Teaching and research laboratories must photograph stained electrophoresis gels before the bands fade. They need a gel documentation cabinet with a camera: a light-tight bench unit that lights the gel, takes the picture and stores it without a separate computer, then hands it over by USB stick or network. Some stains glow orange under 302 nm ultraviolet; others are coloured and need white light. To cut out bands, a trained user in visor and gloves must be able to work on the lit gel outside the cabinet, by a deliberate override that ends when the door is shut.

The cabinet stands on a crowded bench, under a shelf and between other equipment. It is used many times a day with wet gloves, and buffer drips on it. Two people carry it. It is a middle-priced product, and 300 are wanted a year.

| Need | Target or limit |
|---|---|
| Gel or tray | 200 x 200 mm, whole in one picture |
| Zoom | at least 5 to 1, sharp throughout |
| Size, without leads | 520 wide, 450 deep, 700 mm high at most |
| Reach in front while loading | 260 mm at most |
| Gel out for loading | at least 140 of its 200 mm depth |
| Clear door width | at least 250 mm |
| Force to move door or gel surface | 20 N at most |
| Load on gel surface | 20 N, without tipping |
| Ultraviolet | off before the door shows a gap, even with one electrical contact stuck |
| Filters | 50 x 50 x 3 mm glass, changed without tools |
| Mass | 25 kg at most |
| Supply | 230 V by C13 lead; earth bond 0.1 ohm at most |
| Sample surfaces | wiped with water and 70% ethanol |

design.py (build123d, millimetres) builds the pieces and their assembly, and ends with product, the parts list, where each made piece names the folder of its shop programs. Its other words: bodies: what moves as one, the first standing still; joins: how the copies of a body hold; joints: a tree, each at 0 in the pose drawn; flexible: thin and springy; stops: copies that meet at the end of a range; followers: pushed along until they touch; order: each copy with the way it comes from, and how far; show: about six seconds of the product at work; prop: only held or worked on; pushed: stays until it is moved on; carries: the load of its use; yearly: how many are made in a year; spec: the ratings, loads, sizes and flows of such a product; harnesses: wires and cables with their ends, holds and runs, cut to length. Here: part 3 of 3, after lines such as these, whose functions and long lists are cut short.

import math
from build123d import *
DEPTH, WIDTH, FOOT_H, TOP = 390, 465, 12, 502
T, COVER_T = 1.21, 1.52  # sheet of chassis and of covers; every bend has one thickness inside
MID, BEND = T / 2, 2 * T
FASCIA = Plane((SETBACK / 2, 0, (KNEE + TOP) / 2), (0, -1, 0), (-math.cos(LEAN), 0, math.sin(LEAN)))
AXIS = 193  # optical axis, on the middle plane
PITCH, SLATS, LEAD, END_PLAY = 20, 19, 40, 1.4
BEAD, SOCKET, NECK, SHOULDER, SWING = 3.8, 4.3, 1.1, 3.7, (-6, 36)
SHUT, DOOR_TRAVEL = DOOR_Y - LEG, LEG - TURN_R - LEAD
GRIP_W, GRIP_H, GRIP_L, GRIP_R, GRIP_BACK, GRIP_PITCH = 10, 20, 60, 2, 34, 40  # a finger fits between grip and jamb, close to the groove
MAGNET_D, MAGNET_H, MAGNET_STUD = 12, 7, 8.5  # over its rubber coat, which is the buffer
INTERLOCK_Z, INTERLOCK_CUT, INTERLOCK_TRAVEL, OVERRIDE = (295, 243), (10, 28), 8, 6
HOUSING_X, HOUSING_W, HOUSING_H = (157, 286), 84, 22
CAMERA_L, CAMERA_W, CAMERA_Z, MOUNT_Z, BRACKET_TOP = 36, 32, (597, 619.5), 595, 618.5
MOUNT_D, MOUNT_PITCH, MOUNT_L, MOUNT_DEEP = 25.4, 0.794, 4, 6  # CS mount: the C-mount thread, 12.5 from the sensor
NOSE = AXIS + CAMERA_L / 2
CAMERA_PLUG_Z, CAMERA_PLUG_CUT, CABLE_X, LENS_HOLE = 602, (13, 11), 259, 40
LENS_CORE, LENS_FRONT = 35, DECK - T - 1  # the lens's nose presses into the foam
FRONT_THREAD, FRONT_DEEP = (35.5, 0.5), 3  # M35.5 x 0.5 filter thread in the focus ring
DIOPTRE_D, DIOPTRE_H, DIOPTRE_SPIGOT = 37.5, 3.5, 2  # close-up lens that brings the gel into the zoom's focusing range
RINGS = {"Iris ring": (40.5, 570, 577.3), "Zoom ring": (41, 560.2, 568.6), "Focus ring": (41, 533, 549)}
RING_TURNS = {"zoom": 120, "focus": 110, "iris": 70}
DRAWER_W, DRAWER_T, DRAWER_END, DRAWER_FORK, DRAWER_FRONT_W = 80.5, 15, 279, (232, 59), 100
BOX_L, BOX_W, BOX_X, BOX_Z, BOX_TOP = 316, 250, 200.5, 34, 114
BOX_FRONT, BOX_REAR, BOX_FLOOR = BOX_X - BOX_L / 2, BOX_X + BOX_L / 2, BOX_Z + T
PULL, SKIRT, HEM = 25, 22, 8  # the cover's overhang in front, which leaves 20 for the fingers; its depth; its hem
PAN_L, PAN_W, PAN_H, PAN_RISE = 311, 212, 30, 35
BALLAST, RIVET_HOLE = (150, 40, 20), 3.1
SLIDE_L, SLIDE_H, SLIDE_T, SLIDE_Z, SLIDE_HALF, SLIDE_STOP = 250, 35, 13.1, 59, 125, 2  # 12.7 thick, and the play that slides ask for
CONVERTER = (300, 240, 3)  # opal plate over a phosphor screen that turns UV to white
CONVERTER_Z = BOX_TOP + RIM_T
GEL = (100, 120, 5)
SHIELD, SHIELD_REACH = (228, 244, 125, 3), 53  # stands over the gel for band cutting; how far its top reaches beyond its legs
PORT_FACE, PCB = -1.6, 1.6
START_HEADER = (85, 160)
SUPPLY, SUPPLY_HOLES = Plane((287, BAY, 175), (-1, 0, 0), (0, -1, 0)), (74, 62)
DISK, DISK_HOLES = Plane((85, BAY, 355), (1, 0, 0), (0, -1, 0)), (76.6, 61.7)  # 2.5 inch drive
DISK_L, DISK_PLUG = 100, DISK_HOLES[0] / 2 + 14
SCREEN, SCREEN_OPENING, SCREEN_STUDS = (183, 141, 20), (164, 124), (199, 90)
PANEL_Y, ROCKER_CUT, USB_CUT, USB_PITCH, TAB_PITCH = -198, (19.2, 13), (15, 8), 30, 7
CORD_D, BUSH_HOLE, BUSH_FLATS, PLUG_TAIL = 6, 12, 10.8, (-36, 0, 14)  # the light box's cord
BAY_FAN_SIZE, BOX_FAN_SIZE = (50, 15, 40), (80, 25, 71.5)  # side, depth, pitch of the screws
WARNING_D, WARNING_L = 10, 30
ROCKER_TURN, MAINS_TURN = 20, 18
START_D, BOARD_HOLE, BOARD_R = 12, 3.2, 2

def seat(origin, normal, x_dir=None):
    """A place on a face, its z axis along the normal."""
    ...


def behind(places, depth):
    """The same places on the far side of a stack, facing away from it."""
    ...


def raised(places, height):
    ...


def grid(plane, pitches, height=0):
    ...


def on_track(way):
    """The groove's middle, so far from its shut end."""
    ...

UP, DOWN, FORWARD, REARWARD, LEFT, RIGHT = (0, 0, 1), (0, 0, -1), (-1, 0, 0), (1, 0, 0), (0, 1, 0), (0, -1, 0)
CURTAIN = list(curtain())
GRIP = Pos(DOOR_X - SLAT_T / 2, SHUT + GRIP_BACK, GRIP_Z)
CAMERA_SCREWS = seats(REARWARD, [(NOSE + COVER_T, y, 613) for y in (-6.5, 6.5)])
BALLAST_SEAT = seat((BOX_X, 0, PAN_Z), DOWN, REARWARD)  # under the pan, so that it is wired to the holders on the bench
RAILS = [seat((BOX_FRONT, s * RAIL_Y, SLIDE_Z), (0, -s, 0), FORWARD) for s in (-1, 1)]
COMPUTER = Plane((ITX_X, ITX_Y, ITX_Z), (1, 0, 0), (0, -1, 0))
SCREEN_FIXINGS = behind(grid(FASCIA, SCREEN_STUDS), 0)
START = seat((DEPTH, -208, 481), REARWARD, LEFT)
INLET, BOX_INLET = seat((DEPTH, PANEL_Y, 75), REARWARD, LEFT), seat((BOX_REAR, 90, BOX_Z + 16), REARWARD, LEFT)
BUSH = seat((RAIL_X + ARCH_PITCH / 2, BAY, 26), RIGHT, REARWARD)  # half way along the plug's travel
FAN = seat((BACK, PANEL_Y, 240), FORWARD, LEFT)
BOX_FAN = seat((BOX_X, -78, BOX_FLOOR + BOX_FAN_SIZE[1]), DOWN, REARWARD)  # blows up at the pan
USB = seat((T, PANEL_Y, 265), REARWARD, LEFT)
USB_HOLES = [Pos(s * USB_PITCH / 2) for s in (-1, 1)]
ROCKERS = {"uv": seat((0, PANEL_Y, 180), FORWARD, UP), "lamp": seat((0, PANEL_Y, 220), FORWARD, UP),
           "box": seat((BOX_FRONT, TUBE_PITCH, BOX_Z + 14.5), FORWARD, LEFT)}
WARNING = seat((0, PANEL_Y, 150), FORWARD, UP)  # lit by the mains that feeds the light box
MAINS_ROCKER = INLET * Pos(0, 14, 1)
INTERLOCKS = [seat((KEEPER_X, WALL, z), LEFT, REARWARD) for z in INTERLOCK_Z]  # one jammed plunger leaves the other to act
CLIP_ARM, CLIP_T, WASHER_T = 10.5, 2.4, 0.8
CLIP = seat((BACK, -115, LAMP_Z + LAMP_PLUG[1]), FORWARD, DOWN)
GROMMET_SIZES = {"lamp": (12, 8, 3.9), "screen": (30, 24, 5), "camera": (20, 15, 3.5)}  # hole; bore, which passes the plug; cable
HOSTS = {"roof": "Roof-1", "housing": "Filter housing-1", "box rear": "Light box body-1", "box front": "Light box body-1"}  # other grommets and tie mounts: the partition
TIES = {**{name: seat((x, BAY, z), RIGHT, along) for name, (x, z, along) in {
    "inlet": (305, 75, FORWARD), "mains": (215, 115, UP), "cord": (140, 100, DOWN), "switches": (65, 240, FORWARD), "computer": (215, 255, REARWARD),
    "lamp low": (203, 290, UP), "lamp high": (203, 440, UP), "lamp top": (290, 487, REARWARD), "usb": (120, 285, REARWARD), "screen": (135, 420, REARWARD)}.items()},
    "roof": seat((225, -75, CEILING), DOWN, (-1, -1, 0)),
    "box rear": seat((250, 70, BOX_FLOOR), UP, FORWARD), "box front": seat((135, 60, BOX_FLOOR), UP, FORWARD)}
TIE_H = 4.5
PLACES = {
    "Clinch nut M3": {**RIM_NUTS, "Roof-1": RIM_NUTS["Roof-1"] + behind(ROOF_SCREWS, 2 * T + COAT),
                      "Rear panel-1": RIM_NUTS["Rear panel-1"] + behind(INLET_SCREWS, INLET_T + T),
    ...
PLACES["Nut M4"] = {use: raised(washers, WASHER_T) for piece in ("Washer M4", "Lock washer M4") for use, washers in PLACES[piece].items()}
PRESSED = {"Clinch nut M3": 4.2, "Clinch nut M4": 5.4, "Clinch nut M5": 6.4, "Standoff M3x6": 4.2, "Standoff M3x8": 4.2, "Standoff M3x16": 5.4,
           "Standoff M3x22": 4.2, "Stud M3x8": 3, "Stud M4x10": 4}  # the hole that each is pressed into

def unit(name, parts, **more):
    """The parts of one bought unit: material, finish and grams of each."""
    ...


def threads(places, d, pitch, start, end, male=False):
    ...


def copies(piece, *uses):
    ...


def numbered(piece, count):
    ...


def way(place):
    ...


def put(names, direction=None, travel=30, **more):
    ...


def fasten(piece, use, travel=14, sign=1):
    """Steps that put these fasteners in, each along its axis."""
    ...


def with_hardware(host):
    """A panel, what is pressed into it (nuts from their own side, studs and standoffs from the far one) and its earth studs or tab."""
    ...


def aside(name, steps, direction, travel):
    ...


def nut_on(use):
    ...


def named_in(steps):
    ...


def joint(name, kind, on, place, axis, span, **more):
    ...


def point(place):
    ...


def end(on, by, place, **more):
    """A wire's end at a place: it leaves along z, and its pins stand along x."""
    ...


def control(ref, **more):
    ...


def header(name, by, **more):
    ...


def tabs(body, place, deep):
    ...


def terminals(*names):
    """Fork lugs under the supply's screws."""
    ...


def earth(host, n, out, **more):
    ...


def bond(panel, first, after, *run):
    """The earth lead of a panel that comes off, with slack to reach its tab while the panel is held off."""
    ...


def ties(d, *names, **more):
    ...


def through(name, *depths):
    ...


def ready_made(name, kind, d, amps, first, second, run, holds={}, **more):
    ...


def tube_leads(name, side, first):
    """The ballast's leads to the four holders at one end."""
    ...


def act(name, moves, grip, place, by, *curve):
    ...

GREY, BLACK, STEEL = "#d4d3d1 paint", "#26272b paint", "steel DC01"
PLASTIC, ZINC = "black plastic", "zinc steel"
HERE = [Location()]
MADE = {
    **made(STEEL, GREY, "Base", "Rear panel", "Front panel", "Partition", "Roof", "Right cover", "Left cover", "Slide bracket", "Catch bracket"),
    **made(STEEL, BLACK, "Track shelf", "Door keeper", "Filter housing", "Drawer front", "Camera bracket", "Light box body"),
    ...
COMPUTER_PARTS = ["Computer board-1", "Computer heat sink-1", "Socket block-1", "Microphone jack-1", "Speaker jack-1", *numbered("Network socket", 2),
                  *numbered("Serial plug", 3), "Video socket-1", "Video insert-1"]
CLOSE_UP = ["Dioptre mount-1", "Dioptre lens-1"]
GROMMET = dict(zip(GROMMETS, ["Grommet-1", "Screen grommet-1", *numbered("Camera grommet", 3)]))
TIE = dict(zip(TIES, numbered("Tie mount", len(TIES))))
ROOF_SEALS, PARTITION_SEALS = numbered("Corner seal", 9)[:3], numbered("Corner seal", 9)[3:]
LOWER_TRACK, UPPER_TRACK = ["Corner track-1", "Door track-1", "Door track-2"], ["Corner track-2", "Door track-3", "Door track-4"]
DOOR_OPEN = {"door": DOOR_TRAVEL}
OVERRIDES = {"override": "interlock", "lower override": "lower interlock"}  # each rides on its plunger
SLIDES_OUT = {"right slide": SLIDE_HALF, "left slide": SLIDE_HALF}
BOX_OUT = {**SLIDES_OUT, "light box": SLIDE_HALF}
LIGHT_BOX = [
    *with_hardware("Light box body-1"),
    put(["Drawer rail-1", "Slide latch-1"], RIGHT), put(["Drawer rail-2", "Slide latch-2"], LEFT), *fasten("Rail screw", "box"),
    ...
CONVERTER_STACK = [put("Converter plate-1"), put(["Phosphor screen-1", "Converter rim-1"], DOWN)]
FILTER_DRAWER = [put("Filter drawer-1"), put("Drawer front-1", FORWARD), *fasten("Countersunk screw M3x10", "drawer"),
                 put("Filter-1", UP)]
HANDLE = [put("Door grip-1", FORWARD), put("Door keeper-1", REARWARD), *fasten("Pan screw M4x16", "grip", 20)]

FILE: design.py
ORDER = [
    *with_hardware("Base-1"),
    *aside("right bracket", with_hardware("Slide bracket-1"), UP, 30), *aside("left bracket", with_hardware("Slide bracket-2"), UP, 30),
    put("Catch bracket-1", UP),
    *aside("partition", with_hardware("Partition-1"), UP, 30),
    *aside("rear", with_hardware("Rear panel-1"), REARWARD, 40), *aside("front", with_hardware("Front panel-1"), FORWARD, 40),
    put(numbered("Foot", 4) + numbered("Foot washer", 4), DOWN), *fasten("Pan screw M5x8", "feet", 20),
    put(["Sill seal-1", "Lintel seal-1"], REARWARD), put(numbered("Floor seal", 2), UP, 4), *[put(name, UP, 30) for name in LOWER_TRACK], *fasten("Pan screw M4x12", "lower"),
    put([GROMMET[name] for name in GROMMET_SIZES], LEFT, 8),
    put([*numbered("Interlock switch", 2), *numbered("Interlock plunger", 2), *numbered("Interlock knob", 2)], LEFT, 40), put(numbered("Door seal", 2), REARWARD),
    put([name for use, name in TIE.items() if use not in HOSTS], RIGHT, 70), put("Socket shield-1", FORWARD, 20),
    put(["Start switch-1", "Start button-1"], REARWARD), put("Start switch nut-1", FORWARD),
    put(["Warning lamp-1", "Warning lens-1"], FORWARD, 40), put("Warning lamp nut-1", REARWARD, 40),
    put(["Mains inlet-1", "Mains rocker-1"], REARWARD, 40), *fasten("Countersunk screw M3x10", "inlet"),
    put(["Fan frame-1", "Fan rotor-1"], RIGHT, 70, path=[[-20, 0, 0], [0, -70, 0]]), *fasten("Fan screw", "fan"),
    put([*numbered("Rocker switch", 2), *numbered("Rocker", 2)], FORWARD), put("USB socket-1", REARWARD), *fasten("Pan screw M3x6", "usb"),
    put("Power supply-1", RIGHT, 80), *fasten("Lock washer M3", "supply"), *fasten("Pan screw M3x4", "supply"), put("Disk-1", RIGHT, 80), *fasten("Pan screw M3x4", "disk"),
    put(COMPUTER_PARTS, path=[[-24, 0, 0], [0, -70, 0]]), *fasten("Pan screw M3x6", "computer", 60),
    put("Control board-1", RIGHT, 70), *fasten("Pan screw M3x6", "control"),
    put("Lamp board-1", FORWARD), *fasten("Pan screw M3x6", "lamp"), put("Lamp cable clip-1", FORWARD), *nut_on("clip"), *nut_on("earth Rear panel-1"),
    put(["Catch magnet-1", "Magnet coat-1"], FORWARD), put(["Catch magnet-2", "Magnet coat-2"], LEFT),
    put("Lock nut M4-1", path=[[10, 0, 0], [0, 40, 0]]), put("Lock nut M4-2", RIGHT, 70),
    put(["Cabinet rail-1", "Middle rail-1"], LEFT), put(["Cabinet rail-2", "Middle rail-2"], RIGHT), *fasten("Rail screw", "cabinet"),
    *aside("light box", LIGHT_BOX, FORWARD, 400), put("Cord bush-1", path=[[0, -20, 0], [0, -60, 30]]), *nut_on("earth Partition-1"),
    *aside("converter", CONVERTER_STACK, UP, 400), put("Gel-1", UP, 400),  # the user lays these in later, through the open door
    *aside("curtain", [put("Lead slat-1"), *[put(name, UP, 340) for name in numbered("Slat", SLATS)]], UP, 340), *HANDLE,
    *aside("upper track", [*with_hardware("Track shelf-1"), *[put(name, DOWN) for name in UPPER_TRACK], *fasten("Pan screw M4x12", "upper")], UP, 200),
    *fasten("Pan screw M3x6", "shelf"),
    *aside("roof", [*with_hardware("Roof-1"), put(GROMMET["roof"], UP, 8), put(TIE["roof"], DOWN), put("Screen gasket-1", way(SCREEN_FIXINGS[0])),
                    put(["Screen case-1", "Screen glass-1"], way(SCREEN_FIXINGS[0])), *fasten("Lock nut M3", "screen"), put(ROOF_SEALS, RIGHT)], UP, 180),
    *fasten("Pan screw M3x6", "roof"), put(PARTITION_SEALS[::2], RIGHT, 10), put(PARTITION_SEALS[1::2], RIGHT, 10),
    *aside("housing", [put("Filter housing-1"), put("Filter pad-1", DOWN), put(GROMMET["housing"], UP, 8)], UP, 30),
    *aside("camera", [put(["Camera-1", "Camera mount-1"]), put(["Lens barrel-1", "Lens glass-1", *[f"{ring}-1" for ring in RINGS]], DOWN),
                      put(CLOSE_UP, DOWN), put("Camera bracket-1", REARWARD), *fasten("Pan screw M3x6", "camera")], UP, 30),
    *fasten("Pan screw M3x8", "bracket"),
    *aside("filter drawer", FILTER_DRAWER, FORWARD, 140),
    *aside("right cover", with_hardware("Right cover-1"), RIGHT, 30), *fasten("Cover screw", "right"),
    *aside("left cover", with_hardware("Left cover-1"), LEFT, 30), *fasten("Cover screw", "left"),
    put("UV shield-1", UP)]
BENDS = [heading - before for (_, heading), (_, before) in zip(CURTAIN, [(None, 0), *CURTAIN])]
SWITCHES = {"mains switch": MAINS_ROCKER, **{f"{name} switch": place for name, place in ROCKERS.items()}}
BROWN, BLUE, EARTH = "0.75 mm2 brown", "0.75 mm2 blue", "0.75 mm2 green-yellow"
HARNESSES = [
    {"name": "Mains", "after": "Control board-1",
     "ends": {"in": tabs("Mains inlet-1", INLET * Pos(0, -13.5), 24), "bond": earth("Partition-1", 0, REARWARD), "supply": terminals("PE", "N", "L"),
              "case": earth("Partition-1", 1, UP), "relay": control("J5", keyed="white housing")},
     "holds": ties(5, "inlet", "mains"),
     "runs": [["in", 65, "inlet", 115, "mains", 80, "supply", 85, "relay"], ["inlet", 50, "bond"], ["supply", 55, "case"]],
     "wires": [["L", "in.3", "supply.L", BROWN, 0.7], ["N", "in.1", "supply.N", BLUE, 0.7], ["PE", "in.2", "bond.1", EARTH], ["PE", "case.1", "supply.PE", EARTH],
               ["L", "supply.L", "relay.1", BROWN, 0.3], ["N", "supply.N", "relay.2", BLUE, 0.3]]},
    {"name": "12 V", "after": "Control board-1", "ends": {"supply": terminals("+V", "-V"), "board": control("J1")}, "runs": [["supply", 72, "board"]],
     "wires": [["+12V", "supply.+V", "board.1", "AWG18 red", 2.5], ["GND", "supply.-V", "board.2", "AWG18 black", 2.5]]},
    {"name": "Computer power", "after": "Control board-1", "ends": {"board": control("J4"), "header": header("power", "JST XH 4")},
     "holds": ties(3.8, "computer"), "runs": [["board", 85, "computer", 70, "header"]],
     "wires": [[net, f"board.{n}", f"header.{n}", f"AWG22 {colour}", 1.1] for n, (net, colour) in enumerate([("+12V", "red")] * 2 + [("GND", "black")] * 2, 1)]},
    {"name": "Switches", "after": "Control board-1",
     "ends": {"board": control("J2"), "door": tabs("Interlock switch-1", INTERLOCKS[0] * Rot(0, 0, 90), 20),
              "lower": tabs("Interlock switch-2", INTERLOCKS[1] * Rot(0, 0, 90), 20),
              "uv": tabs("Rocker switch-1", ROCKERS["uv"], 12.5), "lamp": tabs("Rocker switch-2", ROCKERS["lamp"], 12.5)},
     "holds": ties(4.6, "switches"), "runs": [["board", 65, "switches", 100, "door"], ["switches", 80, "lower"], ["switches", 90, "uv"], ["switches", 60, "lamp"]],
     "wires": [[net, first, second, f"AWG22 {colour}", 0.2] for net, first, second, colour in [
         ("FUSED", "board.1", "door.1", "red"), ("DOOR_UPPER", "door.2", "lower.1", "brown"), ("DOOR", "lower.2", "board.2", "orange"),  # one pole of each interlock holds K1,
         ("FUSED", "board.3", "door.3", "red"), ("SHUT_UPPER", "door.4", "lower.3", "blue"), ("SHUT", "lower.4", "uv.1", "grey"),
         ("UV", "uv.2", "board.4", "violet"),  # the others K2, by the UV switch and the timer
         ("FUSED", "board.5", "lamp.1", "red"), ("LAMP", "lamp.2", "board.6", "white")]]},
    {"name": "Warning lamp", "after": "Control board-1",
     "ends": {"relay": control("J7", keyed="red housing"), "lamp": end("Warning lamp-1", "lead", behind([WARNING], WARNING_L)[0], pitch=3)},
     "runs": [{"via": ["relay", 95, "lamp"], "cover": "sleeve"}],
     "wires": [["L_UV", "relay.1", "lamp.1", "AWG22 600 V brown", 0.01], ["N", "relay.2", "lamp.2", "AWG22 600 V blue", 0.01]]},
    {"name": "Lamp", "after": "Lamp cable clip-1", "ends": {"board": control("J3"), "lamp": {"board": "Lamp board-1", "ref": "J1"}},
     "holds": {**ties(4, "lamp low", "lamp high", "lamp top"),
               "clip": {"by": "Lamp cable clip-1", "at": point(CLIP * Pos(0, 0, 2 + CLIP_T / 2)), "along": way(CLIP * Rot(90, 0, 0))}},
     "runs": [["board", 125, "lamp low", 151, "lamp high", 115, "lamp top", 260, [330, -182, 487], *through("lamp", -6, 5), [375, -143, 440], [384, -140, 365], "clip", 71, "lamp"]],
     "cables": [{"kind": "2x0.22 black cable", "d": 3.9, "from": "board", "to": "lamp", "cores": [["LAMP", "1", "1", "red", 0.2], ["GND", "2", "2", "black", 0.2]]}]},
    {"name": "Light box cord", "after": "Cord bush-1",
     "ends": {"relay": control("J6", keyed="black housing", fitted_in_place=True), "bond": earth("Partition-1", 2, REARWARD),
              "bay": {"by": "strip", "at": point(TIES["cord"] * Pos(-25, 0, TIE_H + 3)), "along": DOWN},
              "plug": end("Box inlet-1", "C13", BOX_INLET * seat(PLUG_TAIL, FORWARD, LEFT), drawn="Cord plug-1")},
     "holds": {**ties(CORD_D, "cord"), "bush": {"by": "Cord bush-1", "at": point(BUSH), "along": LEFT}},
     "runs": [["relay", 90, "bay"], ["bond", 50, "bay"], ["bay", 25, "cord", 175, [160, -185, 45], [220, -195, 28], "bush", 285, [250, -100, 19], [355, -20, 19], "plug"]],
     "cables": [{"kind": "3x0.75 flex cable, H05VV-F", "d": CORD_D, "from": "bay", "to": "plug",
                 "cores": [["L_UV", "1", "1", "brown", 0.3], ["N", "2", "3", "blue", 0.3], ["PE", "3", "2", "green-yellow"]]}],
     "wires": [["L_UV", "relay.1", "bay.1", BROWN, 0.3], ["N", "relay.2", "bay.2", BLUE, 0.3], ["PE", "bond.1", "bay.3", EARTH]]},
    {"name": "Light box", "after": TIE["box front"],  # the ballast's leads are long enough to be pushed in with the pan beside the box
     "ends": {"in": tabs("Box inlet-1", BOX_INLET, 16), "case": earth("Light box body-1", 0, REARWARD), "switch": tabs("Rocker switch-3", ROCKERS["box"], 12.5),
              "ballast": end("Ballast-1", "spring", BALLAST_SEAT * seat((20, -BALLAST[1] / 2, 10), RIGHT, REARWARD), pitch=5),
              "fan": end("Box fan frame-1", "lead", BOX_FAN * seat((-30, -BOX_FAN_SIZE[0] / 2, 18), RIGHT, REARWARD), pitch=2)},
     "holds": ties(5, "box rear", "box front"),
     "runs": [["in", 90, "box rear", 120, "box front", 75, "switch"], ["in", 65, "case"], ["box front", 220, [105, 72, 50], [150, 88, 58], [215, 70, 60], "ballast"], ["box front", 125, "fan"]],
     "wires": [["L_UV", "in.3", "switch.1", BROWN, 0.3], ["L_BOX", "switch.2", "ballast.1", BROWN, 0.3], ["N", "in.1", "ballast.2", BLUE, 0.3], ["PE", "in.2", "case.1", EARTH],
               ["L_BOX", "switch.2", "fan.1", "AWG22 600 V brown", 0.03], ["N", "in.1", "fan.2", "AWG22 600 V blue", 0.03]]},
    bond("Right cover", ("Partition-1", 3, DOWN), "Control board-1", 150, [70, PANEL_Y, 35]),
    bond("Left cover", ("Rear panel-1", 0, DOWN), "Lamp cable clip-1", 190, [345, 180, 395]),
    bond("Roof", ("Partition-1", 4, REARWARD), "Control board-1", 130, [135, -215, 455]),
    bond("Light box cover", ("Light box body-1", 1, REARWARD), TIE["box front"], 160, [320, 115, 55], [305, 115, 85]),
    tube_leads("Front tubes", -1, 1), tube_leads("Rear tubes", 1, 5),
    ready_made("Camera", "USB cable", 3.5, 0.3, end("Camera-1", "micro USB", seat((NOSE, 0, CAMERA_PLUG_Z), REARWARD, LEFT), exit=DOWN), header("camera", "JST PH 5"),
               [205, *through("housing", 6), *through("roof", -3), "roof", 205, *through("camera", 6, -6)], ties(3.5, "roof"), after="@camera"),
    ready_made("Screen", "LVDS and touch cable", 5, 0.5, end("Screen case-1", "JST PHD 20", FASCIA.location * seat((SCREEN[0] / 2, 0, -13), REARWARD, LEFT)),
               header("screen", "JST PHD 20"), [175, *through("screen", 6, -6), [85, -188, 420], "screen", 85], ties(5, "screen"), after="@roof"),
    ready_made("Front USB", "USB cable", 4, 0.5, end("USB socket-1", "lead", USB * Pos(0, 0, 24)), header("usb", "JST XH 4"), [110, "usb", 115], ties(4, "usb"), after="Computer board-1"),
    ready_made("Disk", "SATA data and power cable", 3, 0.5, end("Disk-1", "SATA", DISK.location * seat((DISK_PLUG, 5, 5), REARWARD, LEFT)), header("disk", "SATA"), [52], after="Computer board-1"),
    {"name": "Fan", "after": "Computer board-1", "ends": {"fan": end("Fan frame-1", "lead", FAN * Pos(12, -22, 15), pitch=1.4), "computer": header("fan", "KK 2")},
     "runs": [["fan", 70, "computer"]], "wires": [["GND", "fan.1", "computer.1", "AWG26 black", 0.12], ["+12V", "fan.2", "computer.2", "AWG26 red", 0.12]]},
    {"name": "Start", "after": "Computer board-1",
     "ends": {"button": end("Start switch-1", "solder", behind([START], 21)[0], pitch=5), "computer": end("Computer board-1", "Dupont 2", COMPUTER.location * Pos(*START_HEADER, PCB + 3))},
     "runs": [["button", 85, "computer"]], "wires": [["START", "button.1", "computer.1", "AWG26 white", 0.01], ["GND", "button.2", "computer.2", "AWG26 black", 0.01]]}]
ROCK = ["over-centre spring in the switch"], (0, 1), (8, 4), (12, -1)
DOOR_DRAG = ["Catch magnet-2", ["Lead slat-1", "Door seal-1"], "the slats sliding in their grooves and over the far seal"]

BOX_PULL = (BOX_FRONT - PULL + 2 * BEND, 0, BOX_TOP - SKIRT + HEM - 2)  # the fingers hook behind the hem
ACTS = [
    act("switch on", "mains switch", "Mains rocker-1", (MAINS_ROCKER * Pos(6, 0, 4.5)).position, *ROCK, (MAINS_TURN, 3)),
    act("key press", "start", "Start button-1", (START * Pos(0, 0, 3.8)).position, ["return spring in the switch"], (0, 1.5), (1.2, 3), (1.5, 5)),
    act("drawer", "filter drawer", "Drawer front-1", (HOUSING_X[0], 3 - DRAWER_FRONT_W / 2, TOP + HOUSING_H / 2),
        [["Filter drawer-1", "Filter pad-1"], "its underside sliding on the roof"], (0, 9), (5, 8), (40, 10), (70, 5)),
    act("door", "door", "Door grip-1", (GRIP * Pos(-GRIP_H / 2)).position, DOOR_DRAG, (0, 16), (2, 7), (15, 6), (DOOR_TRAVEL - 10, 6), (DOOR_TRAVEL, 12)),
    act("drawer", "right slide", "Light box cover-1", BOX_PULL, ["Catch magnet-1", "greased ball cages"], (0, 14), (2, 6), (6, 4), (SLIDE_HALF, 4)),
    act("drawer", "light box", "Light box cover-1", BOX_PULL, ["greased ball cages", "the cord's loop"], (0, 4), (SLIDE_HALF - 5, 4), (SLIDE_HALF, 10)),
    act("lay the gel", "gel", "Gel-1", (AXIS, 0, CONVERTER_Z + CONVERTER[2] + GEL[2] / 2), ["weight"], (50, -0.6), (0, -0.6)),
    *[act("override the interlock", knob, f"Interlock knob-{n}", (INTERLOCKS[n - 1] * Pos(0, 0, MAGNET_H - 1)).position, ["detent in the switch"],
          (0, 2), (3, 6), (5, -1), (OVERRIDE, 4)) for n, knob in enumerate(OVERRIDES, 1)],
    act("UV on", "uv switch", "Rocker-1", (ROCKERS["uv"] * Pos(6, 0, 4.5)).position, *ROCK, (ROCKER_TURN, 3)),
    *[act(f"set the {name}", name, f"{name.title()} ring-1", (AXIS, -d / 2, (low + high) / 2), ["grease"], (0, 100), (5, 80), (turn, 80))
      for name, turn in RING_TURNS.items() for d, low, high in [RINGS[f"{name.title()} ring"]]]]

product = {
    "name": "Gel documentation cabinet with camera",
    "yearly": 300,
    "pieces": {
        **MADE,
        "Gel": {"bought": "agarose gel 100 x 120 x 5", "material": "gel", "finish": "#9db8d8 plastic", "grams": 60, "prop": True},
        **unit("USB camera, 1/3 inch, 3 megapixels, CS mount, 5 V 1.5 W", {"Camera": ("aluminium", BLACK, 55), "Camera mount": ("aluminium", "aluminium", 2)},
               Camera=threads(raised(CAMERA_SCREWS, -COVER_T), 3, 0.5, 0, -6), Camera_mount=threads(HERE, MOUNT_D, MOUNT_PITCH, 0, MOUNT_DEEP)),
        **unit("manual zoom lens 6.5 to 39 mm, f/1.4, CS mount, focuses from 1.2 m",
               {"Lens barrel": ("aluminium", BLACK, 85), "Lens glass": ("glass", "clear", 8), **{ring: ("aluminium", BLACK, 9) for ring in RINGS}},
               Lens_barrel=threads([Pos(0, 0, MOUNT_Z)], MOUNT_D, MOUNT_PITCH, 0, MOUNT_L, True),
               Focus_ring=threads([Pos(0, 0, LENS_FRONT)], *FRONT_THREAD, 0, FRONT_DEEP)),
        **unit("close-up lens, +2 dioptres, in a slim screw-in mount M35.5 x 0.5", {"Dioptre mount": ("aluminium", BLACK, 3), "Dioptre lens": ("glass", "clear", 5.5)},
               Dioptre_mount=threads(HERE, *FRONT_THREAD, 0, DIOPTRE_SPIGOT, True)),
        **unit("band-pass filter 50 x 50 x 3, 580 to 630 nm", {"Filter": ("glass", "#e0701a glass", 19)}),
        **unit("UV band-pass filter glass 212 x 212 x 4, passes 260 to 390 nm, stops visible light, edges ground", {"Window": ("glass", "#2a1240 glass", 480)}),
        **unit("UV-to-white phosphor screen 220 x 220 x 1, sealed in UV-clear acrylic, self-adhesive", {"Phosphor screen": ("acrylic", "white plastic", 65)}),
        **unit("UV lamp, T5 tube 8 W, 302 nm, G5 caps", {"UV tube": ("glass", "white glass", 28)}),
        **unit("G5 lamp holder, snap-in, 250 V 2 A", {"Tube holder": ("PC", "white plastic", 4)}),
        **unit("electronic ballast 230 V, 4 x 8 W", {"Ballast": ("PC", "white plastic", 140)}),
        **unit("Mini-ITX embedded computer, 12 V 15 W",
               {"Computer board": ("FR4", "green plastic", 190), "Computer heat sink": ("aluminium", "aluminium", 110), "Socket block": ("PBT", PLASTIC, 40),
                "Microphone jack": ("PBT", "#e8908c plastic", 0.2), "Speaker jack": ("PBT", "#b5cf9c plastic", 0.2), "Network socket": ("steel", "nickel", 14),
                "Serial plug": ("steel", "nickel", 4), "Video socket": ("steel", "nickel", 4), "Video insert": ("PBT", "#2850b0 plastic", 1)},
               Network_socket={"inside": PLASTIC}, Serial_plug={"inside": "#17454a plastic"}),
        **unit("ATX socket shield of the computer", {"Socket shield": ("stainless steel", "stainless steel", 15)}, Socket_shield={"flexible": True}),
        **unit("hard disk 2.5 inch SATA, 5 V 2.5 W", {"Disk": ("aluminium", "aluminium", 100)}, Disk=threads(grid(Plane.XY, DISK_HOLES), 3, 0.5, 0, 3.5)),
        **unit("touch display 8 inch, 12 V 6 W", {"Screen case": ("steel", BLACK, 420), "Screen glass": ("glass", "#101418 plastic", 110)}),
        **unit("USB-A panel socket with lead", {"USB socket": ("PVC", PLASTIC, 12)}, USB_socket=threads(USB_HOLES, 3, 0.5, 0, 6)),
        **unit("enclosed power supply 230 V to 12 V 50 W, 99 x 82 x 30", {"Power supply": ("aluminium", "aluminium", 230)},
               Power_supply=threads(grid(Plane.XY, SUPPLY_HOLES), 3, 0.5, 0, 2)),
        **unit("IEC C14 inlet with two-pole switch and fuse T2A, prewired, screwed, 250 V", {"Mains inlet": ("PA6", PLASTIC, 28), "Mains rocker": ("PC", "red plastic", 1.5)}),
        **unit("IEC appliance inlet C14, 10 A, screwed, 4.8 mm tabs", {"Box inlet": ("PA6", PLASTIC, 12)}),
        **unit("low angled C13 plug, 10 A 250 V, moulded on its cord", {"Cord plug": ("PVC", PLASTIC, 28)}),
        **unit("neon pilot lamp with leads, red, for a 10 mm hole, 230 V",
               {"Warning lamp": ("brass", "chrome", 7), "Warning lens": ("PC", "red plastic", 0.1), "Warning lamp nut": ("brass", "nickel", 1)},
               Warning_lamp=threads(HERE, WARNING_D, 0.75, 0, -WARNING_L, True), Warning_lamp_nut=threads(HERE, WARNING_D, 0.75, 0, 2)),
        **unit("rocker switch 21 x 15, 1-pole, 6 A 250 V", {"Rocker switch": ("PA6", PLASTIC, 3), "Rocker": ("PC", PLASTIC, 1)}),
        **unit("door interlock switch, 2-pole, with pull-out override, 5 A 250 V",
               {"Interlock switch": ("PBT", PLASTIC, 8), "Interlock plunger": ("acetal", "white plastic", 0.5), "Interlock knob": ("acetal", "white plastic", 0.3)}),
        **unit("panel push button 12 mm, momentary, domed, 2 A",
               {"Start switch": ("brass", BLACK, 5), "Start button": ("brass", BLACK, 1), "Start switch nut": ("brass", "nickel", 1)},
               Start_switch=threads(HERE, START_D, 0.75, 0, -10, True), Start_switch_nut=threads(HERE, START_D, 0.75, 0, 3)),
        **unit("axial fan 50 x 50 x 15, 12 V 1.4 W, 21 m3/h", {"Fan frame": ("PBT", PLASTIC, 18), "Fan rotor": ("PBT", PLASTIC, 12)}),
        **unit("EC axial fan 80 x 80 x 25, plastic frame, 230 V 3 W, 45 m3/h", {"Box fan frame": ("PBT", PLASTIC, 55), "Box fan rotor": ("PBT", PLASTIC, 40)}),
        **unit("ball-bearing drawer slide 35 x 250, full extension, 25 kg",
               {"Cabinet rail": (ZINC, ZINC, 92), "Middle rail": (ZINC, ZINC, 88), "Drawer rail": (ZINC, ZINC, 70), "Slide latch": ("acetal", PLASTIC, 0.5)},
               Slide_latch={"flexible": True}),
        **unit("pot magnet 12 x 7, rubber-coated, with M4 stud, 10 N", {"Catch magnet": ("neodymium magnet", "nickel", 4), "Magnet coat": ("rubber", "black rubber", 0.5)},
               Catch_magnet=threads(HERE, 4, 0.7, 0, -MAGNET_STUD, True)),
        **unit("self-adhesive pile seal 9 x 11", {"Door seal": ("foam", "black felt", 3)}),
        **unit("self-adhesive foam tape 10 x 2", {"Sill seal": ("foam", "black rubber", 0.5)}),
        **unit("self-adhesive foam tape 10 x 4", {"Lintel seal": ("foam", "black rubber", 1)}),
        **unit("self-adhesive foam tape 6 x 4", {"Floor seal": ("foam", "black rubber", 0.1)}),
        **unit("adhesive cable tie mount 19 x 19", {"Tie mount": ("ABS", "white plastic", 0.8)}),
        **unit("rubber foot 25 x 12, screw hole M5, 14 kg", {"Foot": ("rubber", "black rubber", 5), "Foot washer": (ZINC, ZINC, 0.8)}),
        **unit("rubber grommet, blind, for a 12 mm hole, 12 x 8, 1.5 mm panel", {"Grommet": ("rubber", "black rubber", 0.9)}, Grommet={"flexible": True}),
        **unit("rubber grommet, blind, for a 20 mm hole, 20 x 15, 1.5 mm panel", {"Camera grommet": ("rubber", "black rubber", 1.6)}, Camera_grommet={"flexible": True}),
        **unit("rubber grommet, blind, for a 30 mm hole, 30 x 24, 1.5 mm panel", {"Screen grommet": ("rubber", "black rubber", 3)}, Screen_grommet={"flexible": True}),
        **unit("nylon P-clip 4 mm, M4", {"Lamp cable clip": ("PA6", PLASTIC, 0.5)}),
        **unit("snap-in strain relief for a 6 mm cord, 12 x 10.8 hole, holds 120 N", {"Cord bush": ("PA6", PLASTIC, 1.6)}),
        **unit("countersunk cross screw M3x6, ISO 7046", {"Cover screw": ("stainless steel", "stainless steel", 0.4)}, Cover_screw=threads(HERE, 3, 0.5, -1.3, -6, True)),
        **unit("countersunk cross screw M3x10, ISO 7046", {"Countersunk screw M3x10": ("steel", "blackened steel", 0.6)},
               Countersunk_screw_M3x10=threads(HERE, 3, 0.5, -1.3, -10, True)),
        **{name: {"bought": f"{kind.upper()} {name.split()[-1]}"} for kind in ("clinch", "standoff", "stud") for name in PRESSED if kind in name.lower()},
        **unit("self-clinching standoff M3 x 16, wide barrel 5.4, through thread, steel", {"Standoff M3x16": (ZINC, ZINC, 2)}, Standoff_M3x16=threads(HERE, 3, 0.5, 16, 0)),
        **unit("hexagon standoff M3 x 35, female-female, 5.5 across flats, brass", {"Hexagon standoff": ("brass", "brass", 6)},
               Hexagon_standoff=threads([Location(), Location((0, 0, PAN_RISE), (180, 0, 0))], 3, 0.5, 0, 8)),
        **unit("weld-on earth tab 6.3 x 0.8, angled, stainless A2", {"Earth tab": ("stainless steel 304", "stainless steel", 0.9)}),
        **unit("weld stud M4 x 10, ISO 13918 PT, stainless A2", {"Earth stud M4x10": ("stainless steel 304", "stainless steel", 0.9)}, Earth_stud_M4x10=threads(HERE, 4, 0.7, 2, 10, True)),
        **unit("spring lock washer M3, DIN 127 B, 3.1 x 6.2 x 0.8", {"Lock washer M3": ("spring steel", "blackened steel", 0.1)}),
        **unit("serrated lock washer M4, DIN 6798 A", {"Lock washer M4": ("spring steel", ZINC, 0.2)}),
        **{name: {"bought": "ISO7045 " + name.split()[-1]} for name in PLACES if name.startswith("Pan screw")},
        "Pan screw M3x4": {"bought": "ISO7045 M3x4", "finish": "blackened steel"}, "Pan screw M3x8": {"bought": "ISO7045 M3x8", "finish": "blackened steel"},
        **unit("low-head socket screw M4x6, head 8 x 1.5, with locking patch", {"Rail screw": (ZINC, ZINC, 1)}, Rail_screw=threads(HERE, 4, 0.7, 0, -6, True)),
        **unit("self-tapping fan screw 5 x 12", {"Fan screw": (ZINC, ZINC, 2.5)}, Fan_screw=threads(HERE, 5, -1.6, 0, -12, True)),
        "Rivet": {"bought": "RIVET 3x2"},
        "Lock nut M3": {"bought": "ISO10511 M3"}, "Lock nut M4": {"bought": "ISO10511 M4"}, "Nut M4": {"bought": "ISO4032 M4"}, "Washer M4": {"bought": "ISO7089 M4"},
    },
    "bodies": {
        "frame": ["Base-1"], "door": ["Lead slat-1", *named_in(HANDLE)], **{f"slat {n}": [name] for n, name in enumerate(numbered("Slat", SLATS), 1)},
        "interlock": ["Interlock plunger-1"], "override": ["Interlock knob-1"],
        "lower interlock": ["Interlock plunger-2"], "lower override": ["Interlock knob-2"],
        "right slide": ["Middle rail-1"], "left slide": ["Middle rail-2"], "light box": [name for name in named_in(LIGHT_BOX) if name not in ("Rocker-3", "Box fan rotor-1")],
        "converter": named_in(CONVERTER_STACK), "gel": ["Gel-1"], "shield": ["UV shield-1"], "filter drawer": named_in(FILTER_DRAWER),
        "iris": ["Iris ring-1"], "zoom": ["Zoom ring-1"], "focus": ["Focus ring-1", *CLOSE_UP],
        **{name: [copy] for name, copy in zip(SWITCHES, ["Mains rocker-1", *numbered("Rocker", 3)])}, "start": ["Start button-1"], "fan": ["Fan rotor-1"], "box fan": ["Box fan rotor-1"]},
    "joins": [
        *[[name, host, "press"] for piece in PRESSED for host in PLACES[piece] for name in copies(piece, host)],
        *[[name, host, "weld"] for piece in ("Earth stud M4x10", "Earth tab") for host in PLACES[piece] for name in copies(piece, host)],  # by capacitor discharge, before the coat
        # spot welds through the lapped flanges, in a jig that sets the slide brackets' width
        *[[name, "Light box cover-1", "weld"] for name in numbered("Window ledge", 4)],
        *[[name, "Base-1", "weld"] for name in ("Slide bracket-1", "Slide bracket-2", "Catch bracket-1", "Partition-1", "Rear panel-1", "Front panel-1")],
        ["Partition-1", "Rear panel-1", "weld"], ["Partition-1", "Front panel-1", "weld"], ["Catch bracket-1", "Rear panel-1", "weld"],
        *[[name, "Front panel-1", "glue"] for name in (*numbered("Door seal", 2), "Lintel seal-1")], ["Filter pad-1", "Filter housing-1", "glue"],
        *[[name, "Base-1", "glue"] for name in ("Sill seal-1", *numbered("Floor seal", 2))], ["Screen gasket-1", "Roof-1", "glue"],
        *[[name, "Roof-1", "glue"] for name in ROOF_SEALS], *[[name, "Partition-1", "glue"] for name in PARTITION_SEALS],
        *[["Window seal-1", name, "glue"] for name in ("Window-1", "Light box cover-1", *numbered("Window ledge", 4))],
        *[[name, "Converter plate-1", "glue"] for name in ("Phosphor screen-1", "Converter rim-1")],
        *[[name, HOSTS.get(use, "Partition-1"), "glue"] for use, name in TIE.items()], ["Filter-1", "Filter drawer-1", "rests"],
        *[[name, "Lamp pan-1", "snap"] for name in numbered("Tube holder", 8)],
        *[[name, HOSTS.get(use, "Partition-1"), "snap"] for use, name in GROMMET.items()],
        *[[name, host, "snap"] for name, host in (("Rocker switch-1", "Front panel-1"), ("Rocker switch-2", "Front panel-1"), ("Rocker switch-3", "Light box body-1"),
                                                  ("Interlock switch-1", "Partition-1"), ("Interlock switch-2", "Partition-1"), ("Cord bush-1", "Partition-1"), ("Socket shield-1", "Rear panel-1"))]],
    "joints": [
        joint("door", "slide", "frame", on_track(LEAD), LEFT, (0, DOOR_TRAVEL), holds_by=["Catch magnet-2", "Door keeper-1"]),  # it runs level, and the far seal's drag keeps it open
        *[joint(f"slat {n + 1}", "hinge", f"slat {n}" if n else "door", bead, DOWN, [angle - bend for angle in SWING]) for n, ((bead, _), bend) in enumerate(zip(CURTAIN, BENDS))],
        *[joint(plunger, "slide", "frame", place.position, LEFT, (0, INTERLOCK_TRAVEL)) for plunger, place in zip(OVERRIDES.values(), INTERLOCKS)],
        *[joint(knob, "slide", plunger, place.position, LEFT, (0, OVERRIDE), after={**DOOR_OPEN, plunger: INTERLOCK_TRAVEL})
          for (knob, plunger), place in zip(OVERRIDES.items(), INTERLOCKS)],
        *[joint(name, "slide", "frame", rail.position, FORWARD, (0, SLIDE_HALF), after=DOOR_OPEN) for name, rail in zip(SLIDES_OUT, RAILS)],
        # the box rides on both slides and draws their middle rails out together
        joint("light box", "slide", "right slide", RAILS[0].position, FORWARD, (0, SLIDE_HALF), after={**DOOR_OPEN, **SLIDES_OUT}),
        joint("converter", "slide", "light box", (AXIS, 0, BOX_TOP), UP, (0, 50), loose=True, after={**DOOR_OPEN, **BOX_OUT}),
        joint("gel", "slide", "converter", (AXIS, 0, BOX_TOP), UP, (0, 50), loose=True, after={**DOOR_OPEN, **BOX_OUT}),
        joint("shield", "slide", "frame", (AXIS, 0, TOP), UP, (0, 50), loose=True),
        joint("filter drawer", "slide", "frame", (AXIS, 0, TOP), FORWARD, (0, 130), comes_out=True, holds_by=["Filter pad-1", "Filter drawer-1"]),
        *[joint(name, "hinge", "frame", (AXIS, 0, RINGS[f"{name.title()} ring"][1]), UP, (0, turn)) for name, turn in RING_TURNS.items()],
        *[joint(name, "hinge", "light box" if name == "box switch" else "frame", (place * Pos(0, 0, 1)).position, Plane(place).y_dir,
                (0, MAINS_TURN if name == "mains switch" else ROCKER_TURN)) for name, place in SWITCHES.items()],
        joint("start", "slide", "frame", START.position, FORWARD, (0, 1.5)),
        joint("fan", "hinge", "frame", FAN.position, FORWARD, None), joint("box fan", "hinge", "light box", BOX_FAN.position, UP, None)],
    "stops": [{"joint": "door", "at": 0, "between": ["Door keeper-1", "Magnet coat-2"]}, {"joint": "door", "at": DOOR_TRAVEL, "between": ["Door grip-1", "Front panel-1"]},
              {"joint": "right slide", "at": 0, "between": ["Light box body-1", "Magnet coat-1"]},
              {"joint": "light box", "at": SLIDE_HALF, "between": ["Slide latch-1", "Middle rail-1"]},
              {"joint": "filter drawer", "at": 0, "between": ["Drawer front-1", "Filter housing-1"]}],
    "followers": [*[{"joint": f"slat {n}", "between": [f"Slat-{n}", *UPPER_TRACK], "pushed": True} for n in range(1, SLATS + 1)],
                  *[{"joint": plunger, "between": [f"Interlock knob-{n}", "Door keeper-1"], "toward": 1} for n, plunger in enumerate(OVERRIDES.values(), 1)]],
    "harnesses": HARNESSES,
    "order": ORDER,
    "show": [{"move": {**DOOR_OPEN, "mains switch": MAINS_TURN}, "seconds": 1.2}, {"move": {**BOX_OUT, "box switch": ROCKER_TURN, "filter drawer": 70}, "seconds": 1},
             {"move": dict.fromkeys([*BOX_OUT, "filter drawer"], 0), "seconds": 1},
             {"move": {"lamp switch": ROCKER_TURN}, "seconds": 0.2}, {"light": True, "seconds": 0.6}, {"move": {"door": 0}, "seconds": 1.2},
             {"move": {"uv switch": ROCKER_TURN, "zoom": 80, "focus": 50, "iris": 30, "fan": 720, "box fan": 720}, "seconds": 1}],
    "carries": [{"on": ["Converter plate-1"], "newtons": 20}],
    "spec": {"size": [None, WIDTH, TOP + SHIELD[2]], "grams": 23100, "volts": 230, "watts": 80, "range_c": [5, 40],
             "wetted": ["Window-1", "Window seal-1", "Light box cover-1", "Converter plate-1"], "meets": ["water", "ethanol"], "acts": ACTS},
}
